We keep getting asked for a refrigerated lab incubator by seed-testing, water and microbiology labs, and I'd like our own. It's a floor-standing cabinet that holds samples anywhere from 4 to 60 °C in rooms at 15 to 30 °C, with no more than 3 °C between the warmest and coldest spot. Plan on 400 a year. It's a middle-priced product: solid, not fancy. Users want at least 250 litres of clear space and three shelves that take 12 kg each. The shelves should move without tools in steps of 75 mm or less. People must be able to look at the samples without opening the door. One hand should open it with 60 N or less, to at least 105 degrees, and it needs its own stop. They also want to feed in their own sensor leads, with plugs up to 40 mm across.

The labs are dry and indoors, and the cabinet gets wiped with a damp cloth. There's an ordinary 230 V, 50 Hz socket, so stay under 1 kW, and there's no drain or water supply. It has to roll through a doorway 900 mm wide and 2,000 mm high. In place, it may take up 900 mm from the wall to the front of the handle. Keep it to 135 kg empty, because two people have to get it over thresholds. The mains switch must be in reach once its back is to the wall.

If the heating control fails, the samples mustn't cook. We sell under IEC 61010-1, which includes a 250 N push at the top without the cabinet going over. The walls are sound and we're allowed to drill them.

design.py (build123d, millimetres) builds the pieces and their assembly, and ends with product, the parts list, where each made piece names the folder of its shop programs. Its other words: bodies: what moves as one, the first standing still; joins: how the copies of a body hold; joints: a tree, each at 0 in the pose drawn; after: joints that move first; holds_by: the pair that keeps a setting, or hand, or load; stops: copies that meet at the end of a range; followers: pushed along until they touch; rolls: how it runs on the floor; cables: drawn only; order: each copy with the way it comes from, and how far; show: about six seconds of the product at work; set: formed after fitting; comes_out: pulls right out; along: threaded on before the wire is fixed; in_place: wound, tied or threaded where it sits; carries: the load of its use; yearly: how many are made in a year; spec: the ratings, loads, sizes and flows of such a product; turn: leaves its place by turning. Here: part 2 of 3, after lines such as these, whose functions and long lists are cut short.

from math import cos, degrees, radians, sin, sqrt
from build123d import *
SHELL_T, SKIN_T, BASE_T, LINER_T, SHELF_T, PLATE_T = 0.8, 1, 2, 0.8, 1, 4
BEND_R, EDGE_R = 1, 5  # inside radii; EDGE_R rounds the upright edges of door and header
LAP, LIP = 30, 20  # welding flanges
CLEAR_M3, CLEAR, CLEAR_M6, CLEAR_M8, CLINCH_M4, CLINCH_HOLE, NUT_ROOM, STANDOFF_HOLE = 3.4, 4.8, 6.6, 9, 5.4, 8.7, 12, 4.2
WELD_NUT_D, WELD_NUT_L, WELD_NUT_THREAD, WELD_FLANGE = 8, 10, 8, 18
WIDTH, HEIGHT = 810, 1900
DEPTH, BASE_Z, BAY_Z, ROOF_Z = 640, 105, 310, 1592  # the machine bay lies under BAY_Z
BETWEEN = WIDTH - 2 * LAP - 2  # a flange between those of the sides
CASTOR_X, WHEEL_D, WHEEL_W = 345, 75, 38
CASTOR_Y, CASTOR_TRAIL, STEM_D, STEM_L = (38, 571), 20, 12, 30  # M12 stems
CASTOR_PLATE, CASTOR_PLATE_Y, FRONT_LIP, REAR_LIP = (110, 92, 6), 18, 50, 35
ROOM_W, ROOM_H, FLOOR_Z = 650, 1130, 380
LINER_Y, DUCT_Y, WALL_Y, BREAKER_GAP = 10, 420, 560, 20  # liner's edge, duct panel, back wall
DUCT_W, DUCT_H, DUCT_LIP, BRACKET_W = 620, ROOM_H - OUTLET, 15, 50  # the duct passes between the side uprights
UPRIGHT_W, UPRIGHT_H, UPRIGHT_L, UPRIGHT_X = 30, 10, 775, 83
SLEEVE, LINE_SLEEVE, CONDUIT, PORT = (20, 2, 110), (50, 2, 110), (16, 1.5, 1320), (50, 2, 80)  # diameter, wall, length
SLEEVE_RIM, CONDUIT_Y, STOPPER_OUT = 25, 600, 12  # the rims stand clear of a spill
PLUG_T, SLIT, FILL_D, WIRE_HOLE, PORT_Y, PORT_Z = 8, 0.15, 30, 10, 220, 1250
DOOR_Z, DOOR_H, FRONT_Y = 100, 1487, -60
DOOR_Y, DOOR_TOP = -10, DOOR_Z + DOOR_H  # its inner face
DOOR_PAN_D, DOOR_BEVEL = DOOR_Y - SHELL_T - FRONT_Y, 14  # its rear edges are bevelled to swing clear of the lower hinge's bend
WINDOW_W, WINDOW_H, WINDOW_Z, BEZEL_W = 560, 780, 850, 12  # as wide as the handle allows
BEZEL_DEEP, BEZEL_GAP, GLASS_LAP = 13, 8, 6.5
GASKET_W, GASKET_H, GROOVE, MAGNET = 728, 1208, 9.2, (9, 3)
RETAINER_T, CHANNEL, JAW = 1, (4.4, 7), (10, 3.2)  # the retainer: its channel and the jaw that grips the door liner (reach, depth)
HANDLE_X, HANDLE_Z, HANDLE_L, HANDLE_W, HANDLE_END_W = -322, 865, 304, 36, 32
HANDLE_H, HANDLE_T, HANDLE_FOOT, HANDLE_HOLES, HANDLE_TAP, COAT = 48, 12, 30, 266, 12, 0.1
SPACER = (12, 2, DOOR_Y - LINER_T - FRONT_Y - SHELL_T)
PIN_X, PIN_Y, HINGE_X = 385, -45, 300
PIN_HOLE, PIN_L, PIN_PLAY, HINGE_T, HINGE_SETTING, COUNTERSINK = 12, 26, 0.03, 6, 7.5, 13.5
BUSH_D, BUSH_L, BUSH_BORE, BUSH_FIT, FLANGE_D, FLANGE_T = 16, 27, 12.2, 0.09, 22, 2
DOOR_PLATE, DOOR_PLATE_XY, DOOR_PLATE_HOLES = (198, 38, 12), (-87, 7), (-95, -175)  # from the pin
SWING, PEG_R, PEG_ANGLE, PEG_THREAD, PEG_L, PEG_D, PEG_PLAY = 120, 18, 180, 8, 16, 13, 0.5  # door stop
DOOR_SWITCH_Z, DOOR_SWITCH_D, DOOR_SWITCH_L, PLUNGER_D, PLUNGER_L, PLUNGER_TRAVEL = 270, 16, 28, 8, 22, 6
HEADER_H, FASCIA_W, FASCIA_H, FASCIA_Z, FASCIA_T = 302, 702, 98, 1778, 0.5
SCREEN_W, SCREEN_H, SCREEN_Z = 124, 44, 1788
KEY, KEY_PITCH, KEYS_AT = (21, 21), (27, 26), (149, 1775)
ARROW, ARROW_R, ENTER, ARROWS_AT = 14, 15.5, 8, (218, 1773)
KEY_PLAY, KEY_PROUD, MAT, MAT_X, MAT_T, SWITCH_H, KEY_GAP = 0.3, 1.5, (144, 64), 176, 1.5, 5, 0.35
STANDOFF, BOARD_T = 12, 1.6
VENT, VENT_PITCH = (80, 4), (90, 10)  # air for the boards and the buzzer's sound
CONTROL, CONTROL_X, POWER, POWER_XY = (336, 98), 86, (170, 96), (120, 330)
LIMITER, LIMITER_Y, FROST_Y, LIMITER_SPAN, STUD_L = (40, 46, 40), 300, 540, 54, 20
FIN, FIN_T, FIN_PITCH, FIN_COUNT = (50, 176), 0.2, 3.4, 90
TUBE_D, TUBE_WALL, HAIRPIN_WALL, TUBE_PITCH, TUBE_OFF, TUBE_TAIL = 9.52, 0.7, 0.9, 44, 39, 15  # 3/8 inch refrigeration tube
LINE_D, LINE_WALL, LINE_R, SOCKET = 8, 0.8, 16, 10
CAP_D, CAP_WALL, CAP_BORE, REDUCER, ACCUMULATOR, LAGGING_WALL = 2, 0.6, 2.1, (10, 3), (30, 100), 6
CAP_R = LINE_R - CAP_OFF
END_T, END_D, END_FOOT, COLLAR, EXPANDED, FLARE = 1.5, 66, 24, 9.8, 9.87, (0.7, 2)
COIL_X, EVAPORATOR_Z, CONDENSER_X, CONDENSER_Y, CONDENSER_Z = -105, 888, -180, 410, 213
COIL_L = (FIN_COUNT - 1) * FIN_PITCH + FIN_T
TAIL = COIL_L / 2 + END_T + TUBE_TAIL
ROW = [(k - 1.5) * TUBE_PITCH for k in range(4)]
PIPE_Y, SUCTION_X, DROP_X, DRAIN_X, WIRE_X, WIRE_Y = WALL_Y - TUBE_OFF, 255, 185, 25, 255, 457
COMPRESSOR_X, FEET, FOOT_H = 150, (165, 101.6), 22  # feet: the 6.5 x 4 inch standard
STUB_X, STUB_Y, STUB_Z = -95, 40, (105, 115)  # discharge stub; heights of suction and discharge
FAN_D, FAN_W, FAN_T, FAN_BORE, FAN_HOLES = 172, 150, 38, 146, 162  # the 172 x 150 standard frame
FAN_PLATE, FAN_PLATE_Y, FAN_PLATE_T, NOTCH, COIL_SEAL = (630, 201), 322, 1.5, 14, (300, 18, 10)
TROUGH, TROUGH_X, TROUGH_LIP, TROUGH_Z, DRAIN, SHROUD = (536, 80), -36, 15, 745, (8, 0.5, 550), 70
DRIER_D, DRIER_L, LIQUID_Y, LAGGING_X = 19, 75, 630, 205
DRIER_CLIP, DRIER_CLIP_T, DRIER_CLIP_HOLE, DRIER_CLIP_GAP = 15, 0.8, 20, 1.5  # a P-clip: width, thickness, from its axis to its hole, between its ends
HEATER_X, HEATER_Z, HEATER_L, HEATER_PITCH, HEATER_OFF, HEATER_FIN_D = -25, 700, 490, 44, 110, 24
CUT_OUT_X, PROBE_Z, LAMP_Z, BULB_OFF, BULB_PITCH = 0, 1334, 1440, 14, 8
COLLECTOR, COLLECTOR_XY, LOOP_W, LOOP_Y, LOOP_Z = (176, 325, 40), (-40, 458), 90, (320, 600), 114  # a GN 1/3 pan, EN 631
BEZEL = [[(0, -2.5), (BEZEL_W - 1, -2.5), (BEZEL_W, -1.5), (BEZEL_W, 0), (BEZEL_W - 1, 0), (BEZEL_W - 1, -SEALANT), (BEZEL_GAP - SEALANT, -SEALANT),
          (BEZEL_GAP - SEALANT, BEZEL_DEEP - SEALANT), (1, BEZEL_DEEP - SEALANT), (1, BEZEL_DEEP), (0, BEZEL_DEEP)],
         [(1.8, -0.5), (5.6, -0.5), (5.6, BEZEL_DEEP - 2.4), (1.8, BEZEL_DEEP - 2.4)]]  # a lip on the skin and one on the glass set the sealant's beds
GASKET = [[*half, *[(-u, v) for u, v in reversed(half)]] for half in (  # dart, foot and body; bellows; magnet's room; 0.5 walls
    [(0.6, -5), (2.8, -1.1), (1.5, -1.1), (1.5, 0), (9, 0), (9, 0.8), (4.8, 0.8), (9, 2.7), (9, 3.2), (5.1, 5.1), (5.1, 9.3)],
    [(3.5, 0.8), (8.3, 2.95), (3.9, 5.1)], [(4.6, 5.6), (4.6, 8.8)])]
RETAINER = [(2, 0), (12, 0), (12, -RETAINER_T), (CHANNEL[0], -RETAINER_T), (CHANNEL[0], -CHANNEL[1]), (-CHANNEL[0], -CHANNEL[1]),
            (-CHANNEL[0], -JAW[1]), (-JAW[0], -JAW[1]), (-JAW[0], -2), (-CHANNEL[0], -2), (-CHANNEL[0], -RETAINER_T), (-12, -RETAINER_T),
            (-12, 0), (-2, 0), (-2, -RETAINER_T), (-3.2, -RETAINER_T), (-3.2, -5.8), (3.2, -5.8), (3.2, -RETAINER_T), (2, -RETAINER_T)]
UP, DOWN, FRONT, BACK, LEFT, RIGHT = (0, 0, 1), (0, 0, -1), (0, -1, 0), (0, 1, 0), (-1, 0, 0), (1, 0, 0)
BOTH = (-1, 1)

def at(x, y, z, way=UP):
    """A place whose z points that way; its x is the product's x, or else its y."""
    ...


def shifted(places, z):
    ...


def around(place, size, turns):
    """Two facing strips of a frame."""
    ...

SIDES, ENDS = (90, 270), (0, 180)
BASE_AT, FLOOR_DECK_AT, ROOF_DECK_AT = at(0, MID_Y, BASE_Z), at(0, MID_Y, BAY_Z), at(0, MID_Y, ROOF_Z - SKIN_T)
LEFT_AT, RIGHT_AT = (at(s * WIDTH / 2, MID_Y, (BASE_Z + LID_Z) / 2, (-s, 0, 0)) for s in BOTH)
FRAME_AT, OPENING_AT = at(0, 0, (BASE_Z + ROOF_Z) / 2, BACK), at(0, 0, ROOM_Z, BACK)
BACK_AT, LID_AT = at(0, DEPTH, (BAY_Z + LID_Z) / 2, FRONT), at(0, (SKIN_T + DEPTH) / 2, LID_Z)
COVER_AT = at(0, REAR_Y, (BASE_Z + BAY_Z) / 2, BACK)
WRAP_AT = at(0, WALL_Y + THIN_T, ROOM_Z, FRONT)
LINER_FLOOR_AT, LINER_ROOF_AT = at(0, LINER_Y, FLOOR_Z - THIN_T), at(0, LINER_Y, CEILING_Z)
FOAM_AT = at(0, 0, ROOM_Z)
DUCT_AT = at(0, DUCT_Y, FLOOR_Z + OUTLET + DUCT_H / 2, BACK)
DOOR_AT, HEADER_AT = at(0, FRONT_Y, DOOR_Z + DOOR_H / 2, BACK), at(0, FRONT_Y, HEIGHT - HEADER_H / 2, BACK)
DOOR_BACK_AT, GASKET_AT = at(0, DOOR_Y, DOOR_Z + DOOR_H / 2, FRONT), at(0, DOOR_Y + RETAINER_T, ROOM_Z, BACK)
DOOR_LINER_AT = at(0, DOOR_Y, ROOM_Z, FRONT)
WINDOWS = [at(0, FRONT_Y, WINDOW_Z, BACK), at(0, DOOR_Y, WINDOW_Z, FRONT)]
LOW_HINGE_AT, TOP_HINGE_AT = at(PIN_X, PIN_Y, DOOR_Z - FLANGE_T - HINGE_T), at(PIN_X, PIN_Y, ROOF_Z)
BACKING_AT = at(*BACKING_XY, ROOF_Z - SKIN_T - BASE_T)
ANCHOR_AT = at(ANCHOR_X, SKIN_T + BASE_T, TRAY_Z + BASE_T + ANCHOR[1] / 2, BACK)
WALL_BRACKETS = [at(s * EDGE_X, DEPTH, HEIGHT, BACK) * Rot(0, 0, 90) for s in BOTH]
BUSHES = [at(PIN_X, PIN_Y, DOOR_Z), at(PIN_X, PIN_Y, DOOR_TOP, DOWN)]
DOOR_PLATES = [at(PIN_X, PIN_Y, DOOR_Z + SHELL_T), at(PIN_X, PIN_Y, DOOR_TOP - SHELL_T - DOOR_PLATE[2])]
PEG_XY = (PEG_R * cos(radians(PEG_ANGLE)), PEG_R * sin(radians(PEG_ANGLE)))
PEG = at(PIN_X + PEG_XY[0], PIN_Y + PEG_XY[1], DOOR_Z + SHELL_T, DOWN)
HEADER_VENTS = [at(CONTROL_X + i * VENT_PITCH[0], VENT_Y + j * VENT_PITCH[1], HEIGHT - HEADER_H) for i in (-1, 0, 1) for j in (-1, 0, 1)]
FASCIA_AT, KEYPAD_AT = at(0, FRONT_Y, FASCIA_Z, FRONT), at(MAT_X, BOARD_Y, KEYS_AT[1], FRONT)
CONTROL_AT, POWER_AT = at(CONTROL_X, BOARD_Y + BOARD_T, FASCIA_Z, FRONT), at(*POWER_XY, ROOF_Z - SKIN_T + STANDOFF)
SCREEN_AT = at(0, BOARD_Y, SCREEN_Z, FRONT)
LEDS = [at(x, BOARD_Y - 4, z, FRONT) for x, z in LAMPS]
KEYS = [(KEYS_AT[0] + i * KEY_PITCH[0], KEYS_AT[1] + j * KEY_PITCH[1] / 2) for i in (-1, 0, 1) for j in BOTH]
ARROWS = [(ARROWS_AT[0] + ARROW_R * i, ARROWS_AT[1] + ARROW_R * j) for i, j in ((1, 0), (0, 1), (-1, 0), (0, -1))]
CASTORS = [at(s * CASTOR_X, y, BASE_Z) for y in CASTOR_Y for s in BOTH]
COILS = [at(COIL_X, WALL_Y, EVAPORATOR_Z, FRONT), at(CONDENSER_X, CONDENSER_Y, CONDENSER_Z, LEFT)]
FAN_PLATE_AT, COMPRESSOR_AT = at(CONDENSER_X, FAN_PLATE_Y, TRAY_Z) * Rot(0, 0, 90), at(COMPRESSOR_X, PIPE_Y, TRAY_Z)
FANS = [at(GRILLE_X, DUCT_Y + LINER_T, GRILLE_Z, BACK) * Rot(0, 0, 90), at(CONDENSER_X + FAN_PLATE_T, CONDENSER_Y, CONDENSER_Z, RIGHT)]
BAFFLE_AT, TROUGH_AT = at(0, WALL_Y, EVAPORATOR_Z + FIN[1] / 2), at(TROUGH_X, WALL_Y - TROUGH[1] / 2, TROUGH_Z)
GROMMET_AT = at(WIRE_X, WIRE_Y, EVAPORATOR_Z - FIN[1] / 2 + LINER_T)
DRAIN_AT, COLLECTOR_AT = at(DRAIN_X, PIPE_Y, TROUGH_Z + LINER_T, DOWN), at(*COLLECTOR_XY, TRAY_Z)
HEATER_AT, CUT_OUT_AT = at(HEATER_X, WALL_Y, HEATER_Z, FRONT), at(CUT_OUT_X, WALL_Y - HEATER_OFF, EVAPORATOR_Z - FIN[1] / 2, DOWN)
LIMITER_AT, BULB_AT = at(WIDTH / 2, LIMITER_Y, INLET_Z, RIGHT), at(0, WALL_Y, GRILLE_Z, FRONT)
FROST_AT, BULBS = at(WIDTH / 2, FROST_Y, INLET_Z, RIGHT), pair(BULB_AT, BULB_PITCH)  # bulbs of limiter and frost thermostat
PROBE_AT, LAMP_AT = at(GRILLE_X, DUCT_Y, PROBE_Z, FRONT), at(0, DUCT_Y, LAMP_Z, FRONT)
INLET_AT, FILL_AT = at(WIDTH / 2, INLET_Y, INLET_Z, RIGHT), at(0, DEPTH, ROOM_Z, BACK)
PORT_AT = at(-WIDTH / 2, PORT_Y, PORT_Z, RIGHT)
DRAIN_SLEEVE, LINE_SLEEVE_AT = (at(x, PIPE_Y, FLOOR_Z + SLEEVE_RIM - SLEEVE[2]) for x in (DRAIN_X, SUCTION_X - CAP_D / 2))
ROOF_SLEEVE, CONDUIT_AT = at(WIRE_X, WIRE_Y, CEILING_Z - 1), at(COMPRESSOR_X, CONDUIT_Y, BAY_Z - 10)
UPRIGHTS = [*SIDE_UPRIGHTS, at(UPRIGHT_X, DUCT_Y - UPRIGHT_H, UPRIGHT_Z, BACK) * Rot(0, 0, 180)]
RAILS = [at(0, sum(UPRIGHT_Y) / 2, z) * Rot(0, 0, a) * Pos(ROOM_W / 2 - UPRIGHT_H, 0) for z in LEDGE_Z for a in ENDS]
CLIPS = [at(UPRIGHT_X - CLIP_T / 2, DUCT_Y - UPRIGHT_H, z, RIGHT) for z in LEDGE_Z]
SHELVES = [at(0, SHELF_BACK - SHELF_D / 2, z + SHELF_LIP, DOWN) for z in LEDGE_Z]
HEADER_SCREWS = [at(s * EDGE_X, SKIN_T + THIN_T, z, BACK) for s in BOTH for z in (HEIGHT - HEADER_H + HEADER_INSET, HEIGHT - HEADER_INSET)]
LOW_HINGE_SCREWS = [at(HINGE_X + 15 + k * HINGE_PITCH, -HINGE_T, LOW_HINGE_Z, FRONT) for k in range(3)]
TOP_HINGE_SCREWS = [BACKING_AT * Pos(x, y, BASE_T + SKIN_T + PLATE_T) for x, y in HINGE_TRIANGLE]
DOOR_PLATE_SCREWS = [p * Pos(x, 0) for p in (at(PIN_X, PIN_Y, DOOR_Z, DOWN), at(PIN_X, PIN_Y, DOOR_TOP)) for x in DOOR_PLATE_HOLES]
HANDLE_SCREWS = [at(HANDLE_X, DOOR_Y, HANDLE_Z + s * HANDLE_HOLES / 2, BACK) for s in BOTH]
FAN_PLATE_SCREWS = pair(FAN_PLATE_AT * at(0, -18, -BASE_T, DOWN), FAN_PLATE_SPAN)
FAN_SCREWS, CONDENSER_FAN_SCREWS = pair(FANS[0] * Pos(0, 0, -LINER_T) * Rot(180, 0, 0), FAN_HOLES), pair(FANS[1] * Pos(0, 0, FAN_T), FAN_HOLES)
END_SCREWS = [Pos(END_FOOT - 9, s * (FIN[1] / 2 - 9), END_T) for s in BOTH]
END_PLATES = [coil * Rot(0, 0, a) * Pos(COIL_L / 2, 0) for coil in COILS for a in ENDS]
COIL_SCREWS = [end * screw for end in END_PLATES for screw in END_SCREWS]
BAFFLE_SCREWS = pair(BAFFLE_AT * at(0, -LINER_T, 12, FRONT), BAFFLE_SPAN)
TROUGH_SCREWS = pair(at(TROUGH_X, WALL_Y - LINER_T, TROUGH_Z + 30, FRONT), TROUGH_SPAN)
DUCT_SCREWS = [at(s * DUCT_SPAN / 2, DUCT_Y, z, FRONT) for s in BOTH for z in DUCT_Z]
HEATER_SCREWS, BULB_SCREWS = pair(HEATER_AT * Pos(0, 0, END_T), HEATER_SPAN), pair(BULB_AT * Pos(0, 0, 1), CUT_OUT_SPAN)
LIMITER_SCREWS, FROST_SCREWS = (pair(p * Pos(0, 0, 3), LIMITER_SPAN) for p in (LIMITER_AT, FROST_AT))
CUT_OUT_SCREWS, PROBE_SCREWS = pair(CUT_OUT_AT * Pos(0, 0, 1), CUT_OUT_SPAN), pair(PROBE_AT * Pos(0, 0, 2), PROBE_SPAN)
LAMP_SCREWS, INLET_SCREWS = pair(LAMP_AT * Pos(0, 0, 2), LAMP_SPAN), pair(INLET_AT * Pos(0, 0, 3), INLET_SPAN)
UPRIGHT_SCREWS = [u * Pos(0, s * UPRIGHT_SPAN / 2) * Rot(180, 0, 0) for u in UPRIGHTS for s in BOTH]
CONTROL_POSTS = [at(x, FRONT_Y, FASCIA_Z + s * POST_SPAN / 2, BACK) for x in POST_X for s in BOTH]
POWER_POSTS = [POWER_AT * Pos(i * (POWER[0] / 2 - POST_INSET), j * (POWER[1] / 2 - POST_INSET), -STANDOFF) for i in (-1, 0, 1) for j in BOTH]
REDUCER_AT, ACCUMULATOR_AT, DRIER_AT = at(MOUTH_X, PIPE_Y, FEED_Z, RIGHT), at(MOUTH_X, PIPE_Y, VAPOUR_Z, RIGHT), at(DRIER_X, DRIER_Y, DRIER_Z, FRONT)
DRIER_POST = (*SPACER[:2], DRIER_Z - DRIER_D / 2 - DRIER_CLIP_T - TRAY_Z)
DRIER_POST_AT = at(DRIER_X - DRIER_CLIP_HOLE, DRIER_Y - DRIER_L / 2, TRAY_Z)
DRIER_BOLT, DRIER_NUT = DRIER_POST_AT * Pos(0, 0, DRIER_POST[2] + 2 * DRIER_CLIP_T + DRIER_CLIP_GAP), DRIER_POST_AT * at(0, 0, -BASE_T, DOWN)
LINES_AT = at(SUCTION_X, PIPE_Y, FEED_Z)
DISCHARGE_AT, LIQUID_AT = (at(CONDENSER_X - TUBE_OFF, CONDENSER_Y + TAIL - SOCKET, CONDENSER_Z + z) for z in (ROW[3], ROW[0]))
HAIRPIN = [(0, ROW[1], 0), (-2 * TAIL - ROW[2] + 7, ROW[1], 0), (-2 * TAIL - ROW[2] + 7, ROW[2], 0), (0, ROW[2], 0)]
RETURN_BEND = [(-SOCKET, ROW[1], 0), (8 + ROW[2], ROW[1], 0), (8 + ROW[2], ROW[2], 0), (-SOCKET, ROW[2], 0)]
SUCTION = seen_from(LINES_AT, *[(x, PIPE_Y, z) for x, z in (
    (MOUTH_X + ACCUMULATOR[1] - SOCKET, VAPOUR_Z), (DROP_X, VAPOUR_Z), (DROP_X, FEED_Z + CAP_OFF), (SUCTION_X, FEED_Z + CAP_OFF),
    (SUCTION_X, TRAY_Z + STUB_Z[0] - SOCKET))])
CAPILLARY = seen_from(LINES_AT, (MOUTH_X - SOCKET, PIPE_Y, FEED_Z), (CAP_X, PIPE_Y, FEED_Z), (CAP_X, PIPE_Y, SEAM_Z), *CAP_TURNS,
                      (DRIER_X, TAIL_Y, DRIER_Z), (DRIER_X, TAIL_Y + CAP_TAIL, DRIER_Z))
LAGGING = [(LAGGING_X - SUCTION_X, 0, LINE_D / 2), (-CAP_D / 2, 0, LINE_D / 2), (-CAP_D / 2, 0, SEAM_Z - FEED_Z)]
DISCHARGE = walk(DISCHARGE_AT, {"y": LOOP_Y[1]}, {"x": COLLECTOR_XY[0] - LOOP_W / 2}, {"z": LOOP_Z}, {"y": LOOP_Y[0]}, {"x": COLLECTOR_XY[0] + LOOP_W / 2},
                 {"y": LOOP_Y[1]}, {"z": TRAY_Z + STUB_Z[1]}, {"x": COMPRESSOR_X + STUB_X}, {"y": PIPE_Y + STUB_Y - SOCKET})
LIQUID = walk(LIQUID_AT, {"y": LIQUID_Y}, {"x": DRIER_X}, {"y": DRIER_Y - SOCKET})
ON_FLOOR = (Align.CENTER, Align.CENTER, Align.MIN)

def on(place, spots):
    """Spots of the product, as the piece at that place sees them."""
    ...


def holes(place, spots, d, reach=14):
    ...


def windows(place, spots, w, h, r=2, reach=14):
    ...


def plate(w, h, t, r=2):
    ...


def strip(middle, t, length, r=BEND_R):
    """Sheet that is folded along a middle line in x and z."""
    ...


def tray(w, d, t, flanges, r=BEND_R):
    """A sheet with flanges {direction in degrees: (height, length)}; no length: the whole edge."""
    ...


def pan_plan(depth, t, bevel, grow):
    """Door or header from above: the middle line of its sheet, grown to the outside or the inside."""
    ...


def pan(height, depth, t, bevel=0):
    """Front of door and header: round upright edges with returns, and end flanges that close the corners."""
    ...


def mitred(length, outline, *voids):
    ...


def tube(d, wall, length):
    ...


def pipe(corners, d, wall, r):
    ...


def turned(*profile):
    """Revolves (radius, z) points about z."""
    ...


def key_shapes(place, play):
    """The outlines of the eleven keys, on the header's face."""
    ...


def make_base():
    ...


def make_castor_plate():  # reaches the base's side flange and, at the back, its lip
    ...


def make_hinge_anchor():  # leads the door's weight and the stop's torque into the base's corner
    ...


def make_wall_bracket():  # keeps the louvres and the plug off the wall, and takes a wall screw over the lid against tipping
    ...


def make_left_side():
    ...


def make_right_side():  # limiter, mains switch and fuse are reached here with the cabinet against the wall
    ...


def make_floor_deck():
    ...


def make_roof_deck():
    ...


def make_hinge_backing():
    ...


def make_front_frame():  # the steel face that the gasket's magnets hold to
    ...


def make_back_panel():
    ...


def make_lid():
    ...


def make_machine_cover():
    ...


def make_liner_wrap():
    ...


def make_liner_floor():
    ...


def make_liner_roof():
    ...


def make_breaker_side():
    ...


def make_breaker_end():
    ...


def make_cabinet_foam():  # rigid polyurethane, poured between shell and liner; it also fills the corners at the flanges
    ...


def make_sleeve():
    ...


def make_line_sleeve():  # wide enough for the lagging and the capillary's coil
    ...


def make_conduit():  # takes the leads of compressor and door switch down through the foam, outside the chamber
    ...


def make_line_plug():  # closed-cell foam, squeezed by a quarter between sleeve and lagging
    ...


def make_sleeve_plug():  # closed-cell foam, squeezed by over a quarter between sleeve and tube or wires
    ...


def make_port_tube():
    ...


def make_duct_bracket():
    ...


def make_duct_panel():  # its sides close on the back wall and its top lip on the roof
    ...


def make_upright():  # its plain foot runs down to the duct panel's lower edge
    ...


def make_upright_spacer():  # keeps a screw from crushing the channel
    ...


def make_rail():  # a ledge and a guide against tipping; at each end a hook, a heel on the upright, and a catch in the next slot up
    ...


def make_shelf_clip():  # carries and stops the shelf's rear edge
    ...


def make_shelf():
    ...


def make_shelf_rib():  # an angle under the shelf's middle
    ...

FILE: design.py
# ---------------------------------------------------------------- cooling
def make_fin_pack():
    with BuildPart() as part:
        with Locations(*[(0, 0, k * FIN_PITCH) for k in range(FIN_COUNT)]):
            Box(*FIN, FIN_T, align=ON_FLOOR)
        with Locations(*[(0, y) for y in ROW]):
            Cylinder(COLLAR / 2 + FIN_T, COIL_L, align=ON_FLOOR)
            Hole(COLLAR / 2)
    return part.part


def make_coil_end():
    with BuildPart() as part:
        add(strip([(END_FOOT, END_T / 2), (END_T / 2, END_T / 2), (END_T / 2, END_D)], END_T, FIN[1], END_T))
        holes(Location(), END_SCREWS, CLEAR)
        holes(Location(), [at(0, y, TUBE_OFF, RIGHT) for y in ROW], COLLAR)
    return part.part

def hairpin_blank():
    return pipe(HAIRPIN, TUBE_D, HAIRPIN_WALL, TUBE_PITCH / 2)


def make_hairpin():  # laced in loose, then expanded and flared; the bore, 8.15, and the flare are the braze socket for the 8 spigots
    bore, length = sqrt(EXPANDED ** 2 - 4 * HAIRPIN_WALL * (TUBE_D - HAIRPIN_WALL)), 2 * TAIL - TUBE_TAIL
    with BuildPart() as part:
        add(hairpin_blank())
        with Locations(*[at(0, y, 0, LEFT) for y in ROW[1:3]]):
            Cylinder(EXPANDED / 2, length, align=ON_FLOOR)
            Cone(EXPANDED / 2 + FLARE[0], EXPANDED / 2, FLARE[1], align=ON_FLOOR)
            Cylinder(bore / 2, length - 2, align=ON_FLOOR, mode=Mode.SUBTRACT)
            Cone(bore / 2 + FLARE[0], bore / 2, FLARE[1], align=ON_FLOOR, mode=Mode.SUBTRACT)
    return part.part


def make_return_bend():
    return pipe(RETURN_BEND, LINE_D, LINE_WALL, TUBE_PITCH / 2)


def make_suction_line():
    return pipe(SUCTION, LINE_D, LINE_WALL, LINE_R)


def make_discharge_line():  # its loop lies in the collector and dries it
    return pipe(DISCHARGE, LINE_D, LINE_WALL, LINE_R)


def make_liquid_line():
    return pipe(LIQUID, LINE_D, LINE_WALL, LINE_R)


def make_capillary():  # the throttle: 1.3 m of 0.8 bore; 0.5 m is soldered along the suction line, and a free coil takes up the compressor's movement
    return pipe(CAPILLARY, CAP_D, CAP_WALL, CAP_R)


def make_drier_post():  # carries the drier's clip
    return tube(*DRIER_POST)

def make_reducer():  # takes the capillary into the evaporator
    r, bore, rim, high = LINE_D / 2, CAP_BORE / 2, REDUCER[0] / 2, REDUCER[1]
    return turned((bore, -SOCKET), (r - 0.5, -SOCKET), (r, 0.5 - SOCKET), (r, 0), (rim, 0), (rim, high), (bore, high))


def make_fan_plate():  # parts the bay from front to back and from base to deck, so that no air returns to the coil
    t = FAN_PLATE_T
    with BuildPart() as part:
        add(strip([(-LAP, t / 2), (-t / 2, t / 2), (-t / 2, FAN_PLATE[1])], t, FAN_PLATE[0], t), rotation=(0, 0, 90))
        holes(FAN_PLATE_AT, [FANS[1]], FAN_BORE)
        holes(FAN_PLATE_AT, COIL_SCREWS[4:], CLEAR)
        holes(FAN_PLATE_AT, CONDENSER_FAN_SCREWS, CLINCH_M4, 2 * FAN_T)
        holes(FAN_PLATE_AT, FAN_PLATE_SCREWS, CLINCH_HOLE)
        for place, line in ((DISCHARGE_AT, DISCHARGE), (LIQUID_AT, LIQUID)):
            _, y, z = place.position + line[1]
            windows(FAN_PLATE_AT, [at(CONDENSER_X, DEPTH, z, RIGHT)], 2 * (DEPTH - y) + NOTCH, NOTCH, 5)
    return part.part


def make_coil_seal():  # foam, squeezed between fan plate and fins
    return plate(*COIL_SEAL)


def make_baffle():  # leads all the fan's air into the evaporator, shrouds its front, and closes on the duct panel
    t, low = LINER_T, LINER_T / 2 - FIN[1]
    with BuildPart() as part:
        add(strip([(DUCT_Y - WALL_Y + t + 0.5, low), (-SHROUD, low), (-SHROUD, t / 2), (-t / 2, t / 2), (-t / 2, LIP)], t, DUCT_W - 4),
            rotation=(0, 0, 90))
        windows(BAFFLE_AT, [BAFFLE_AT * Pos(COIL_X, -TUBE_OFF)], COIL_L, FIN[0])
        holes(BAFFLE_AT, [*BAFFLE_SCREWS, *CUT_OUT_SCREWS], CLEAR)
        holes(BAFFLE_AT, [GROMMET_AT], 20)
    return part.part


def make_trough():  # lies under the coil and under every bare cold tube
    with BuildPart() as part:
        add(tray(*TROUGH, LINER_T, {270: (TROUGH_LIP, 0), 90: (40, 0)}))
        holes(TROUGH_AT, TROUGH_SCREWS, CLEAR)
        holes(TROUGH_AT, [DRAIN_AT], DRAIN[0] + 0.1)
    return part.part


def make_trough_end():
    with BuildPart() as part:
        Box(TROUGH[1], TROUGH_LIP, LINER_T, align=ON_FLOOR)
    return part.part


def make_drain_tube():  # left open, it also evens out the chamber's pressure
    return tube(*DRAIN)


# ---------------------------------------------------------------- door
def make_door_skin():
    with BuildPart() as part:
        add(pan(DOOR_H, DOOR_PAN_D, SHELL_T, DOOR_BEVEL))
        windows(DOOR_AT, [WINDOWS[0]], WINDOW_W + 2 * BEZEL_GAP, WINDOW_H + 2 * BEZEL_GAP, 0.5)
        holes(DOOR_AT, HANDLE_SCREWS, CLEAR_M6, 60)
        holes(DOOR_AT, BUSHES, BUSH_D + 0.5)
        holes(DOOR_AT, [PEG], PEG_D + 0.5)
        holes(DOOR_AT, DOOR_PLATE_SCREWS, CLEAR_M6)
    return part.part


def make_door_plate():  # carries a bush, and at the bottom the stop peg
    with BuildPart() as part:
        with Locations(DOOR_PLATE_XY):
            add(plate(*DOOR_PLATE))
        Hole(BUSH_D / 2)
        with Locations(PEG_XY):
            Hole(PEG_THREAD / 2)  # M8
        with Locations(*[(x, 0) for x in DOOR_PLATE_HOLES]):
            Hole(3)  # M6
    return part.part


def make_door_back():  # lies on the flats of the returns, and covers half the edge of each end flange
    with BuildPart() as part:
        add(plate(WIDTH - 2 * DOOR_BEVEL - EDGE_R - SHELL_T, DOOR_H - SHELL_T, SHELL_T))
        windows(DOOR_BACK_AT, [GASKET_AT], GASKET_W + GROOVE, GASKET_H + GROOVE, 0.5)
    return part.part


def make_door_liner():
    with BuildPart() as part:
        add(plate(GASKET_W - GROOVE, GASKET_H - GROOVE, LINER_T, 1))
        windows(DOOR_LINER_AT, [WINDOWS[1]], WINDOW_W + 2 * BEZEL_GAP, WINDOW_H + 2 * BEZEL_GAP, 0.5)
        holes(DOOR_LINER_AT, HANDLE_SCREWS, CLEAR_M6)
    return part.part


def make_door_foam():  # rigid polyurethane, poured in the door; it also fills the corners at the flanges
    with BuildPart() as part:
        with BuildSketch(Plane.XZ):
            add(pan_plan(DOOR_PAN_D, SHELL_T, DOOR_BEVEL, -SHELL_T / 2))
        extrude(amount=DOOR_H / 2 - SHELL_T, both=True)
        chamfer(part.edges().filter_by(Plane.XZ), BEND_R)
        with Locations((0, 0, SPACER[2])):
            Box(BETWEEN, DOOR_H - 2 * LIP, SHELL_T, align=ON_FLOOR)
        for inside, deep in (CHANNEL, JAW):  # room for the retainer
            with BuildSketch(DOOR_AT.inverse() * GASKET_AT):
                Rectangle(GASKET_W + 2 * CHANNEL[0], GASKET_H + 2 * CHANNEL[0])
                Rectangle(GASKET_W - 2 * inside, GASKET_H - 2 * inside, mode=Mode.SUBTRACT)
            extrude(amount=-deep, mode=Mode.SUBTRACT)
        with on(DOOR_AT, DOOR_PLATES), Locations(DOOR_PLATE_XY):
            add(plate(*DOOR_PLATE), mode=Mode.SUBTRACT)
        holes(DOOR_AT, BUSHES, BUSH_D + BUSH_FIT, BUSH_L - FLANGE_T)
        holes(DOOR_AT, [PEG], PEG_THREAD, PEG_L + 1)
        windows(DOOR_AT, [WINDOWS[0]], WINDOW_W + 2 * BEZEL_GAP, WINDOW_H + 2 * BEZEL_GAP, 0.5, 60)
        holes(DOOR_AT, HANDLE_SCREWS, SPACER[0], 60)
    return part.part


def make_bezel_side():
    return mitred(WINDOW_H, *BEZEL)


def make_bezel_end():
    return mitred(WINDOW_W, *BEZEL)


def make_retainer_side():  # grips the door liner's edge, closes the door for foaming, and takes the gasket's dart
    return mitred(GASKET_H, RETAINER)


def make_retainer_end():
    return mitred(GASKET_W, RETAINER)


def make_gasket_side():
    return mitred(GASKET_H, *GASKET)


def make_gasket_end():
    return mitred(GASKET_W, *GASKET)


def handle_bow():
    with BuildPart() as part:
        for a in range(0, 181, 15):
            c, s = cos(radians(a)), sin(radians(a))
            outer, inner = Vector(HANDLE_L / 2 * c, 0, HANDLE_H * s), Vector((HANDLE_L / 2 - HANDLE_FOOT) * c, 0, (HANDLE_H - HANDLE_T) * s)
            across = outer - inner
            with BuildSketch(Plane((outer + inner) / 2, x_dir=across, z_dir=across.cross(Vector(BACK)))):
                RectangleRounded(across.length, HANDLE_END_W + (HANDLE_W - HANDLE_END_W) * s, across.length / 5 + 3.2)
        loft()
    return part.part


def make_handle():
    with BuildPart() as part:
        add(handle_bow())
        with GridLocations(HANDLE_HOLES, 0, 2, 1):
            Hole(3, HANDLE_TAP)  # M6
    return part.part


def make_handle_spacer():  # keeps the screws from crushing the door
    return tube(*SPACER)


def make_top_hinge():  # its wide screw holes let the door be set square and onto the gasket
    left, right, back = HINGE_X - PIN_X, 13, 125
    with BuildPart() as part:
        with BuildSketch() as outline:
            Polygon((left, back), (left, 42), (-8, -13), (right, -13), (right, 39), (-17, 39), (-17, back), align=None)
            fillet(outline.vertices(), 5)
        extrude(amount=PLATE_T)
        Hole(PIN_HOLE / 2)
        holes(TOP_HINGE_AT, TOP_HINGE_SCREWS, HINGE_SETTING)
    return part.part


def make_bottom_hinge():  # a flat plate under the door, flush with its face and edge
    t, left, right, front = HINGE_T, HINGE_X - PIN_X, WIDTH / 2 - PIN_X, FRONT_Y - PIN_Y
    root, short = -PIN_Y - 2 * t - 1, degrees(PEG_PLAY / PEG_R)
    with BuildPart() as part:
        with BuildSketch() as outline:
            Polygon((left, root), (left, -3), (-PEG_R, front + 4), (0, front), (right, front), (right, root), align=None)
            # the door's peg swings round the pin in this notch, and stops at its end
            SlotArc(CenterArc((0, 0), PEG_R, PEG_ANGLE - short, SWING, mode=Mode.PRIVATE), PEG_D + 2 * PEG_PLAY, mode=Mode.SUBTRACT)
            fillet([v for v in outline.vertices() if v.Y <= 0 and Vector(v).length > PEG_R], 1)
        extrude(amount=t)
        with Locations(Pos((left + right) / 2, 0) * Rot(0, 0, 90)):
            add(strip([(root, t / 2), (-PIN_Y - t / 2, t / 2), (-PIN_Y - t / 2, 58)], t, right - left, t))
        Hole(PIN_HOLE / 2)
        with on(LOW_HINGE_AT, LOW_HINGE_SCREWS):
            CounterSinkHole(CLEAR_M6 / 2, COUNTERSINK / 2, t, 90)
    return part.part


def make_hinge_pin():  # goes through its hinge plate and is welded on the far face
    r = (PIN_HOLE - PIN_PLAY) / 2
    return turned((0, 0), (r, 0), (r, PIN_L - 1), (r - 1, PIN_L), (0, PIN_L))


def make_hinge_bush():  # its flange is the thrust washer; the closed end keeps the foam out
    r, bore, end = (BUSH_D + BUSH_FIT) / 2, BUSH_BORE / 2, BUSH_L - FLANGE_T
    return turned((bore, -FLANGE_T), (FLANGE_D / 2, -FLANGE_T), (FLANGE_D / 2, 0), (r, 0), (r, end - 1), (r - 1, end), (0, end),
                  (0, end - 3), (bore, end - 3))


# ---------------------------------------------------------------- header
def panel_openings(place, more):
    windows(place, [SCREEN_AT], SCREEN_W + 2 * more, SCREEN_H + 2 * more)
    holes(place, LEDS, 5.4 + 2 * more)
    extrude(key_shapes(place, KEY_PLAY + more), amount=2, both=True, mode=Mode.SUBTRACT)


def make_header():
    with BuildPart() as part:
        add(pan(HEADER_H, SKIN_T - FRONT_Y, SKIN_T))
        panel_openings(HEADER_AT, 0.3)
        holes(HEADER_AT, CONTROL_POSTS, STANDOFF_HOLE)
        holes(HEADER_AT, HEADER_SCREWS, CLEAR)
        windows(HEADER_AT, HEADER_VENTS, *VENT, 1.5)
    return part.part


def make_fascia():
    with BuildPart() as part:
        add(plate(FASCIA_W, FASCIA_H, FASCIA_T, 1))
        panel_openings(FASCIA_AT, 0)
    return part.part


def make_keypad():  # a silicone mat: its rim stands on the board, and a plunger under each key meets a switch
    under = STANDOFF - SKIN_T - MAT_T
    with BuildPart() as part:
        add(plate(*MAT, under + MAT_T, 5))
        add(plate(MAT[0] - 4, MAT[1] - 4, under, 3), mode=Mode.SUBTRACT)
        with Locations(*[(x - MAT_X, z - KEYS_AT[1], SWITCH_H + KEY_GAP) for x, z in (*KEYS, *ARROWS, ARROWS_AT)]):
            Cylinder(2, under - SWITCH_H - KEY_GAP, align=ON_FLOOR)
        extrude(key_shapes(KEYPAD_AT, 0).moved(Pos(0, 0, under + MAT_T)), amount=SKIN_T + FASCIA_T + KEY_PROUD)
        fillet(part.edges().group_by(Axis.Z)[-1], 0.8)
    return part.part

def make_control_board():
    with BuildPart() as part:
        add(plate(*CONTROL, BOARD_T))
        holes(CONTROL_AT, CONTROL_POSTS, 3.2)
    return part.part


def make_power_board():
    with BuildPart() as part:
        add(plate(*POWER, BOARD_T))
        holes(POWER_AT, POWER_POSTS, 3.2)
    return part.part


# ---------------------------------------------------------------- bought parts
def screw(d, length, head, high):
    """Pan or button head, with its recess."""
    with BuildPart() as part:
        add(turned((0, -length), (d / 2 - 0.5, -length), (d / 2, 0.5 - length), (d / 2, 0), (head / 2, 0),
                   (head / 2, high * 0.4), (head * 0.3, high), (0, high)))
        with BuildSketch(Plane.XY.offset(high)):
            if d < 5:
                Rectangle(d, d / 5)
                Rectangle(d / 5, d)
            else:
                RegularPolygon(2, 6, major_radius=False)
        extrude(amount=-high * 0.6, mode=Mode.SUBTRACT)
    return part.part


def hexagon(flats, high, bore=0, shank=None):
    with BuildPart() as part:
        with BuildSketch():
            RegularPolygon(flats / 2, 6, major_radius=False)
        extrude(amount=high)
        if bore:
            Hole(bore / 2)
        if shank:
            Cylinder(shank[0] / 2, shank[1], align=(Align.CENTER, Align.CENTER, Align.MAX))
    return part.part


def cap_screw(d, length, head):
    with BuildPart() as part:
        add(turned((0, -length), (d / 2, -length), (d / 2, 0), (head / 2, 0), (head / 2, d), (0, d)))
        add(hexagon(0.75 * d, d / 2).moved(Pos(0, 0, d / 2)), mode=Mode.SUBTRACT)
    return part.part


def make_castor_fork():
    axle = (-CASTOR_TRAIL, WHEEL_D / 2 - BASE_Z)
    with BuildPart() as part:
        add(turned((0, -10), (31, -10), (31, -22), (0, -22)))
        for near, far, low in ((22, 26, axle[1] - 14), (26, 31, axle[1] + 8)):
            with BuildSketch(Plane.YZ.offset(near), Plane.YZ.offset(-far)) as cheek:
                Polygon((-22, -14), (axle[0] - 14, low), (axle[0] + 12, low), (20, -14), align=None)
                fillet(cheek.vertices().group_by(Axis.Y)[0], 7)
            extrude(amount=far - near)
        with Locations(at(0, *axle, RIGHT)):
            add(turned((0, -37), (4, -36), (6, -33), (7, -26), (4, -26), (4, 26), (7, 26), (6, 33), (4, 36), (0, 37)))
        with BuildSketch(Plane.YZ):  # brake pedal
            Polygon((-25, -16), (-50, -23), (-68, -42), (-65, -44), (-48, -26), (-25, -20), align=None)
        extrude(amount=4.5, both=True)
    return part.part


def make_castor_wheel():
    r, w = WHEEL_D / 2, WHEEL_W / 2
    half = [(4.1, w + 2.5), (11, w + 2.5), (13, w - 4), (r - 10, w - 4), (r - 8, w), (r - 2.5, w), (r - 0.7, w - 2), (r, w - 5), (r, 1), (r - 1, 0.6)]
    return turned(*half, *[(u, -v) for u, v in reversed(half)])

def make_fan_frame():
    with BuildPart() as part:
        with BuildSketch():
            Circle(FAN_D / 2)
            Rectangle(FAN_D, FAN_W, mode=Mode.INTERSECT)
            Circle(FAN_BORE / 2, mode=Mode.SUBTRACT)
        extrude(amount=FAN_T)
        with BuildSketch(Plane.XY.offset(FAN_T)):
            Circle(28)
            Rectangle(FAN_W, 6)
            Rectangle(6, FAN_W - 2)
        extrude(amount=-4)
        add(turned((0, 10), (20, 10), (20, FAN_T), (0, FAN_T)))
        with GridLocations(FAN_HOLES, 0, 2, 1):
            Hole(4.3 / 2)
    return part.part


def make_fan_rotor():
    with BuildPart() as part:
        with PolarLocations(48, 5), Locations(Pos(0, 0, 18) * Rot(35, 0, 0)):
            Box(50, 40, 1.5)
        Cylinder(FAN_BORE / 2 - 2, 2 * FAN_T, mode=Mode.INTERSECT)
        add(turned((0, 4), (30, 4), (30, 33), (0, 33)))
        add(turned((0, 9.9), (20.1, 9.9), (20.1, 33), (0, 33)), mode=Mode.SUBTRACT)
    return part.part


def make_compressor():
    suction = SUCTION_X - COMPRESSOR_X
    with BuildPart() as part:
        with BuildSketch(Plane.XY.offset(16)):
            SlotOverall(170, 140)
        extrude(amount=156)
        fillet(part.edges().filter_by(Plane.XY), 40)
        with Locations((0, 0, 13)):
            add(plate(FEET[0] + 26, FEET[1] + 26, 3.5, 13))
        with GridLocations(*FEET, 2, 2):
            Cylinder(12, FOOT_H, align=ON_FLOOR)  # grommets, with sleeves
            Hole(CLEAR_M6 / 2, FOOT_H)
        with Locations((0, 80, 90)):
            Box(60, 40, 50)  # start relay and overload, toward the machine cover
        add(pipe([(75, 0, 75), (suction, 0, 75), (suction, 0, STUB_Z[0])], TUBE_D, TUBE_WALL, 12))
        add(pipe([(-75, 0, STUB_Z[1]), (STUB_X, 0, STUB_Z[1]), (STUB_X, STUB_Y, STUB_Z[1])], TUBE_D, TUBE_WALL, 12))
        add(pipe([(60, -20, 120), (100, -20, 120), (105, -20, 150)], 6, 0, 10))  # pinched charging tube
    return part.part


def make_drier():
    socket, r, top = TUBE_D / 2 - TUBE_WALL, DRIER_D / 2, DRIER_L
    return turned((socket, 0), (TUBE_D / 2, 0), (TUBE_D / 2, 12), (r, 20), (r, top - 22), (2.5, top - 12), (2.5, top),
                  (CAP_BORE / 2, top), (CAP_BORE / 2, top - 12), (r - 1, top - 23), (r - 1, 21), (socket, 13))


def make_drier_clip():  # the band grips while its two ends still stand apart
    r, t, gap, reach = DRIER_D / 2, DRIER_CLIP_T, DRIER_CLIP_GAP, DRIER_CLIP_HOLE + DRIER_CLIP / 2
    with BuildPart() as part:
        with Locations((DRIER_CLIP_HOLE, 0, 0)):
            Box(reach, DRIER_CLIP, 2 * t + gap, align=(Align.MAX, Align.CENTER, Align.MAX))
        Hole(CLEAR_M6 / 2)
        with Locations(at(DRIER_CLIP_HOLE, 0, r - t - gap, BACK)):
            Cylinder(r + t, DRIER_CLIP)
            Hole(r)
        with Locations((DRIER_CLIP_HOLE, 0, -t)):
            Box(reach, DRIER_CLIP, gap, align=(Align.MAX, Align.CENTER, Align.MAX), mode=Mode.SUBTRACT)
    return part.part


def make_accumulator():
    socket, bore, r, top = TUBE_D / 2 - TUBE_WALL, LINE_D / 2 - LINE_WALL, ACCUMULATOR[0] / 2, ACCUMULATOR[1]
    return turned((bore, -SOCKET), (LINE_D / 2, -SOCKET), (LINE_D / 2, 6), (r, 16), (r, top - 22), (TUBE_D / 2, top - 12), (TUBE_D / 2, top),
                  (socket, top), (socket, top - 13), (r - 1, top - 23), (r - 1, 17), (bore, 7))


def make_collector():
    with BuildPart() as part:
        add(plate(*COLLECTOR, 20))
        offset(amount=-0.8, openings=part.faces().sort_by(Axis.Z)[-1])
    return part.part


def make_heater():  # it hangs in the slot between trough and duct panel, 98 clear of the foamed wall
    x, t = HEATER_L / 2, END_T
    with BuildPart() as part:
        for a in ENDS:
            add(strip([(x - 24, t / 2), (x - t / 2, t / 2), (x - t / 2, HEATER_OFF + 15)], t, 70), rotation=(0, 0, a))
        add(pipe([(u, s * HEATER_PITCH / 2, HEATER_OFF) for u, s in ((x + 20, -1), (-x - 28, -1), (-x - 28, 1), (x + 20, 1))], 8, 0, 20))
        with Locations(*[at(0, s * HEATER_PITCH / 2, HEATER_OFF, RIGHT) for s in BOTH]):
            Cylinder(HEATER_FIN_D / 2, HEATER_L - 20)  # the outline of the fins
        holes(HEATER_AT, HEATER_SCREWS, CLEAR)
    return part.part


def flanged(place, screws, flange, body, hole=CLEAR):
    """A small unit on a flange with two screw holes."""
    with BuildPart() as part:
        add(plate(*flange, 4))
        add(body)
        holes(place, screws, hole)
    return part.part


def make_display():
    with BuildPart() as part:
        add(plate(SCREEN_W + 12, SCREEN_H + 12, STANDOFF - SKIN_T))
        add(plate(SCREEN_W, SCREEN_H, STANDOFF))
    return part.part


def make_inlet():
    with BuildPart() as part:
        add(flanged(INLET_AT, INLET_SCREWS, (50, 58, 3), plate(27.5, 47.5, 28).moved(Pos(0, 0, -28)), CLEAR_M3))
        with Locations((0, 13, 3)):
            Box(24, 17, 32, mode=Mode.SUBTRACT)  # IEC 60320 C14
            with Locations((-7, 2, -10), (7, 2, -10), (0, -2, -10)):
                Box(2, 4, 14)
        with Locations((0, -16, 3)):
            Box(18, 11, 8)  # rocker
        with Locations((0, -3, 3)):
            Box(24, 8, 2)  # fuse drawer
        with GridLocations(8, 0, 3, 1), Locations((0, 0, -32)):
            Box(0.8, 4.8, 8)
    return part.part


def make_limiter():
    with BuildPart() as part:
        add(flanged(LIMITER_AT, LIMITER_SCREWS, (LIMITER_SPAN + 10, 60, 3), plate(*LIMITER).moved(Pos(0, 0, -LIMITER[2])), CLEAR_M3))
        with Locations((0, 8, 3)):
            add(turned((0, 0), (17, 0), (17, 2), (13, 3), (12, 14), (0, 14)))  # knob
        with Locations((0, -19, 3)):
            Cylinder(4, 5, align=ON_FLOOR)  # reset button
    return part.part


def make_frost_thermostat():  # set with a screwdriver
    with BuildPart() as part:
        add(flanged(FROST_AT, FROST_SCREWS, (LIMITER_SPAN + 10, 60, 3), plate(*LIMITER).moved(Pos(0, 0, -LIMITER[2])), CLEAR_M3))
        with Locations((0, 0, 3)):
            Box(8, 1.5, 3, mode=Mode.SUBTRACT)
    return part.part


def make_stopper():  # slit to the middle, so that it opens to go round a lead
    with BuildPart() as part:
        add(turned((0, 0), (24.2, 0), (23, 23), (22, 33), (0, 33)))
        Box(25, SLIT, 33, align=(Align.MIN, Align.CENTER, Align.MIN), mode=Mode.SUBTRACT)
    return part.part


def make_door_switch():  # snaps into the frame under the gasket; the shut door presses its plunger in
    r, bore, deep = DOOR_SWITCH_D / 2, PLUNGER_D / 2 + 0.1, DOOR_Y + PLUNGER_L + 2
    return turned((bore, -2), (r + 2, -2), (r + 2, 0), (r, 0), (r, SKIN_T + 0.1), (r + 0.6, SKIN_T + 0.1), (r - 0.5, 6), (r - 0.5, DOOR_SWITCH_L),
                  (0, DOOR_SWITCH_L), (0, deep), (bore, deep))


def each(name, count, first=1):
    return [f"{name}-{k}" for k in range(first, first + count)]


if __name__ == "__main__":
    m4, m4_coil, m4_upright = (screw(4, length, 8, 3.1) for length in (8, 10, 16))
    m4_fan, m4_condenser_fan = (cap_screw(4, length, 7) for length in (50, 45))
    button, long_button, board_screw, inlet_screw = screw(6, 12, 10.5, 3.3), screw(6, 60, 10.5, 3.3), screw(3, 6, 5.6, 2.4), screw(3, 10, 5.6, 2.4)
    countersunk = turned((0, -16), (3, -16), (3, -3.7), (6.7, 0), (2, 0), (2, -2.5), (0, -2.5))
    weld_nut = turned((2, 0), (WELD_FLANGE / 2, 0), (WELD_FLANGE / 2, 1), (WELD_NUT_D / 2, 1), (WELD_NUT_D / 2, WELD_NUT_L),
                      (0, WELD_NUT_L), (0, WELD_NUT_THREAD), (2, WELD_NUT_THREAD))
    lock_nut, inlet_nut, seal_washer, earth_washer = hexagon(7, 5, 4), hexagon(5.5, 4, 3), tube(12, 2.8, 1.6), tube(8, 1.9, 0.8)
    earth_tab, trough_end = strip([(8, 0.4), (0, 0.4), (0, 11)], 0.8, 6.3), make_trough_end()
    clinch = turned((3, -0.9), (4.35, -0.9), (4.35, 0), (5.5, 0), (5.5, 4), (3, 4))
    fan_nut = turned((2, -0.9), (CLINCH_M4 / 2, -0.9), (CLINCH_M4 / 2, 0), (3.95, 0), (3.95, 2), (2, 2))
    led = turned((0, -4), (1.5, -4), (1.5, 0), (2.9, 0), (2.9, 1), (2.5, 1), (2.5, 6.1), (1.8, 7.9), (0, 8.6))
    plunger = turned((0, 0), (PLUNGER_D / 2 - 1, 0), (PLUNGER_D / 2, 1), (PLUNGER_D / 2, PLUNGER_L), (0, PLUNGER_L))
    stem = turned((0, -10), (25, -10), (25, -4), (15, -4), (15, 0), (STEM_D / 2, 0), (STEM_D / 2, STEM_L), (0, STEM_L))
    glazing = plate(WINDOW_W + 2 * GLASS_LAP, WINDOW_H + 2 * GLASS_LAP, DOOR_Y - FRONT_Y - 2 * BEZEL_DEEP, 1)
    magnet = [(s * MAGNET[0] / 2, 8.8 - v) for s, v in ((-1, MAGNET[1]), (1, MAGNET[1]), (1, 0), (-1, 0))]
    magnet_side, magnet_end = mitred(GASKET_H, magnet), mitred(GASKET_W, magnet)
    stopper = make_stopper()
    fill_plug = turned((0, -5), (14, -5), (15.5, -0.7), (15, -0.7), (15, 0), (17, 0), (17, 1.2), (0, 1.2))
    grommet = turned((6, -3), (12, -3), (12, -LINER_T), (10, -LINER_T), (10, 0), (12, 0), (12, 2), (6, 2))
    cut_out = flanged(CUT_OUT_AT, CUT_OUT_SCREWS, (38, 16, 1), turned((0, 0), (8, 0), (8, 14), (0, 14)))
    bulb = turned((0, 0), (3, 0), (3, 86), (1, 90), (0, 90)).moved(at(0, -45, BULB_OFF, BACK))
    bulb_clip = flanged(BULB_AT, BULB_SCREWS, (38, 16, 1),
                        plate(2 * BULB_PITCH, 12, BULB_OFF + 2) - Pos(-BULB_PITCH / 2, 0) * bulb - Pos(BULB_PITCH / 2, 0) * bulb)
    probe = flanged(PROBE_AT, PROBE_SCREWS, (42, 16, 2), turned((0, -12), (4.5, -12), (4.5, 5), (3, 5), (3, 60), (0, 61)))
    lamp = flanged(LAMP_AT, LAMP_SCREWS, (436, 22, 2), [plate(400, 22, 12, 4), turned((0, -6), (4.5, -6), (4.5, 0), (0, 0))])
    castor_plate, fork, wheel = make_castor_plate(), make_castor_fork(), make_castor_wheel()
    breaker_side, breaker_end, bezel_side, bezel_end = make_breaker_side(), make_breaker_end(), make_bezel_side(), make_bezel_end()
    gasket_side, gasket_end, door_plate, spacer = make_gasket_side(), make_gasket_end(), make_door_plate(), make_handle_spacer()
    retainer_side, retainer_end, wall_bracket, coil_seal = make_retainer_side(), make_retainer_end(), make_wall_bracket(), make_coil_seal()
    sleeve, plug, bracket, upright = make_sleeve(), make_sleeve_plug(), make_duct_bracket(), make_upright()
    rail, clip, shelf, pin, bush = make_rail(), make_shelf_clip(), make_shelf(), make_hinge_pin(), make_hinge_bush()
    fins, coil_end, hairpin, return_bend = make_fin_pack(), make_coil_end(), make_hairpin(), make_return_bend()
    fan_frame, fan_rotor, rib, upright_spacer = make_fan_frame(), make_fan_rotor(), make_shelf_rib(), make_upright_spacer()
    castor_washer, castor_nut, foot_bolt = tube(24, 5.5, 2.5), hexagon(18, 14.4, 12), hexagon(10, 4, shank=(6, 30))
    standoff, earth_nut, shim = tube(STANDOFF_HOLE, 0.6, STANDOFF), hexagon(7, 3.2, 4), tube(19, 3, 2)

    assembly = Compound(children=[
        BASE_AT * make_base(),  # Base-1
        *[p * castor_plate for p in shifted(CASTORS, BASE_T)],  # Castor plate
        ANCHOR_AT * make_hinge_anchor(),  # Hinge anchor-1
        LEFT_AT * make_left_side(),  # Left side-1
        RIGHT_AT * make_right_side(),  # Right side-1
        FLOOR_DECK_AT * make_floor_deck(),  # Floor deck-1
        ROOF_DECK_AT * make_roof_deck(),  # Roof deck-1
        BACKING_AT * make_hinge_backing(),  # Hinge backing-1
        FRAME_AT * make_front_frame(),  # Front frame-1
        BACK_AT * make_back_panel(),  # Back panel-1
        LID_AT * make_lid(),  # Lid-1
        COVER_AT * make_machine_cover(),  # Machine cover-1
        *[p * wall_bracket for p in WALL_BRACKETS],  # Wall bracket
        *[p * stem for p in CASTORS],  # Castor stem
        *[p * fork for p in CASTORS],  # Castor fork
        *[p * at(0, -CASTOR_TRAIL, WHEEL_D / 2 - BASE_Z, RIGHT) * wheel for p in CASTORS],  # Castor wheel
        *[p * castor_washer for p in shifted(CASTORS, BASE_T + CASTOR_PLATE[2])],  # Castor washer
        *[p * castor_nut for p in shifted(CASTORS, BASE_T + CASTOR_PLATE[2] + 2.5)],  # Castor nut
        WRAP_AT * make_liner_wrap(),  # Liner wrap-1
        LINER_FLOOR_AT * make_liner_floor(),  # Liner floor-1
        LINER_ROOF_AT * make_liner_roof(),  # Liner roof-1
        *[p * breaker_side for p in around(OPENING_AT, ROOM_W, SIDES)],  # Breaker side
        *[p * breaker_end for p in around(OPENING_AT, ROOM_H, ENDS)],  # Breaker end
        FOAM_AT * make_cabinet_foam(),  # Cabinet foam-1
        FILL_AT * fill_plug,  # Fill plug-1
        *[p * sleeve for p in (DRAIN_SLEEVE, ROOF_SLEEVE)],  # Sleeve

        *[p * plug for p in shifted([DRAIN_SLEEVE, ROOF_SLEEVE], SLEEVE[2] - PLUG_T)],  # Sleeve plug
        LINE_SLEEVE_AT * make_line_sleeve(),  # Line sleeve-1
        LINE_SLEEVE_AT * Pos(0, 0, LINE_SLEEVE[2] - PLUG_T) * make_line_plug(),  # Line plug-1
        CONDUIT_AT * make_conduit(),  # Conduit-1
        PORT_AT * make_port_tube(),  # Port tube-1
        PORT_AT * Pos(0, 0, -STOPPER_OUT) * stopper,  # Port stopper-1
        *[p * Pos(0, 0, -LINER_T) * Rot(180, 0, 0) * bracket for p in DUCT_SCREWS],  # Duct bracket
        DUCT_AT * make_duct_panel(),  # Duct panel-1
        *[p * upright for p in UPRIGHTS],  # Upright
        *[p * upright_spacer for p in shifted(UPRIGHT_SCREWS, -UPRIGHT_H)],  # Upright spacer
        *[p * rail for p in RAILS],  # Rail
        *[p * clip for p in CLIPS],  # Shelf clip
        *[p * shelf for p in SHELVES],  # Shelf
        *[p * rib for p in shifted(SHELVES, SHELF_T)],  # Shelf rib
        *[p * at(-COIL_L / 2, 0, TUBE_OFF, RIGHT) * Rot(0, 0, 90) * fins for p in COILS],  # Fin pack
        *[p * coil_end for p in END_PLATES],  # Coil end
        *[p * Pos(TAIL, s * TUBE_PITCH, TUBE_OFF) * hairpin for p in COILS for s in BOTH],  # Hairpin
        *[p * Pos(TAIL, 0, TUBE_OFF) * return_bend for p in COILS],  # Return bend
        ACCUMULATOR_AT * make_accumulator(),  # Accumulator-1
        LINES_AT * make_suction_line(),  # Suction line-1

        LINES_AT * pipe(LAGGING, LINE_D + CAP_D + 2 * LAGGING_WALL, LAGGING_WALL, LINE_R - CAP_D / 2),  # Lagging-1
        DISCHARGE_AT * make_discharge_line(),  # Discharge line-1
        LIQUID_AT * make_liquid_line(),  # Liquid line-1
        LINES_AT * make_capillary(),  # Capillary-1
        REDUCER_AT * make_reducer(),  # Reducer-1
        DRIER_AT * make_drier(),  # Drier-1
        DRIER_POST_AT * make_drier_post(),  # Drier post-1
        DRIER_BOLT * make_drier_clip(),  # Drier clip-1
        DRIER_BOLT * hexagon(10, 4, shank=(6, 40)),  # Drier bolt-1
        COMPRESSOR_AT * make_compressor(),  # Compressor-1
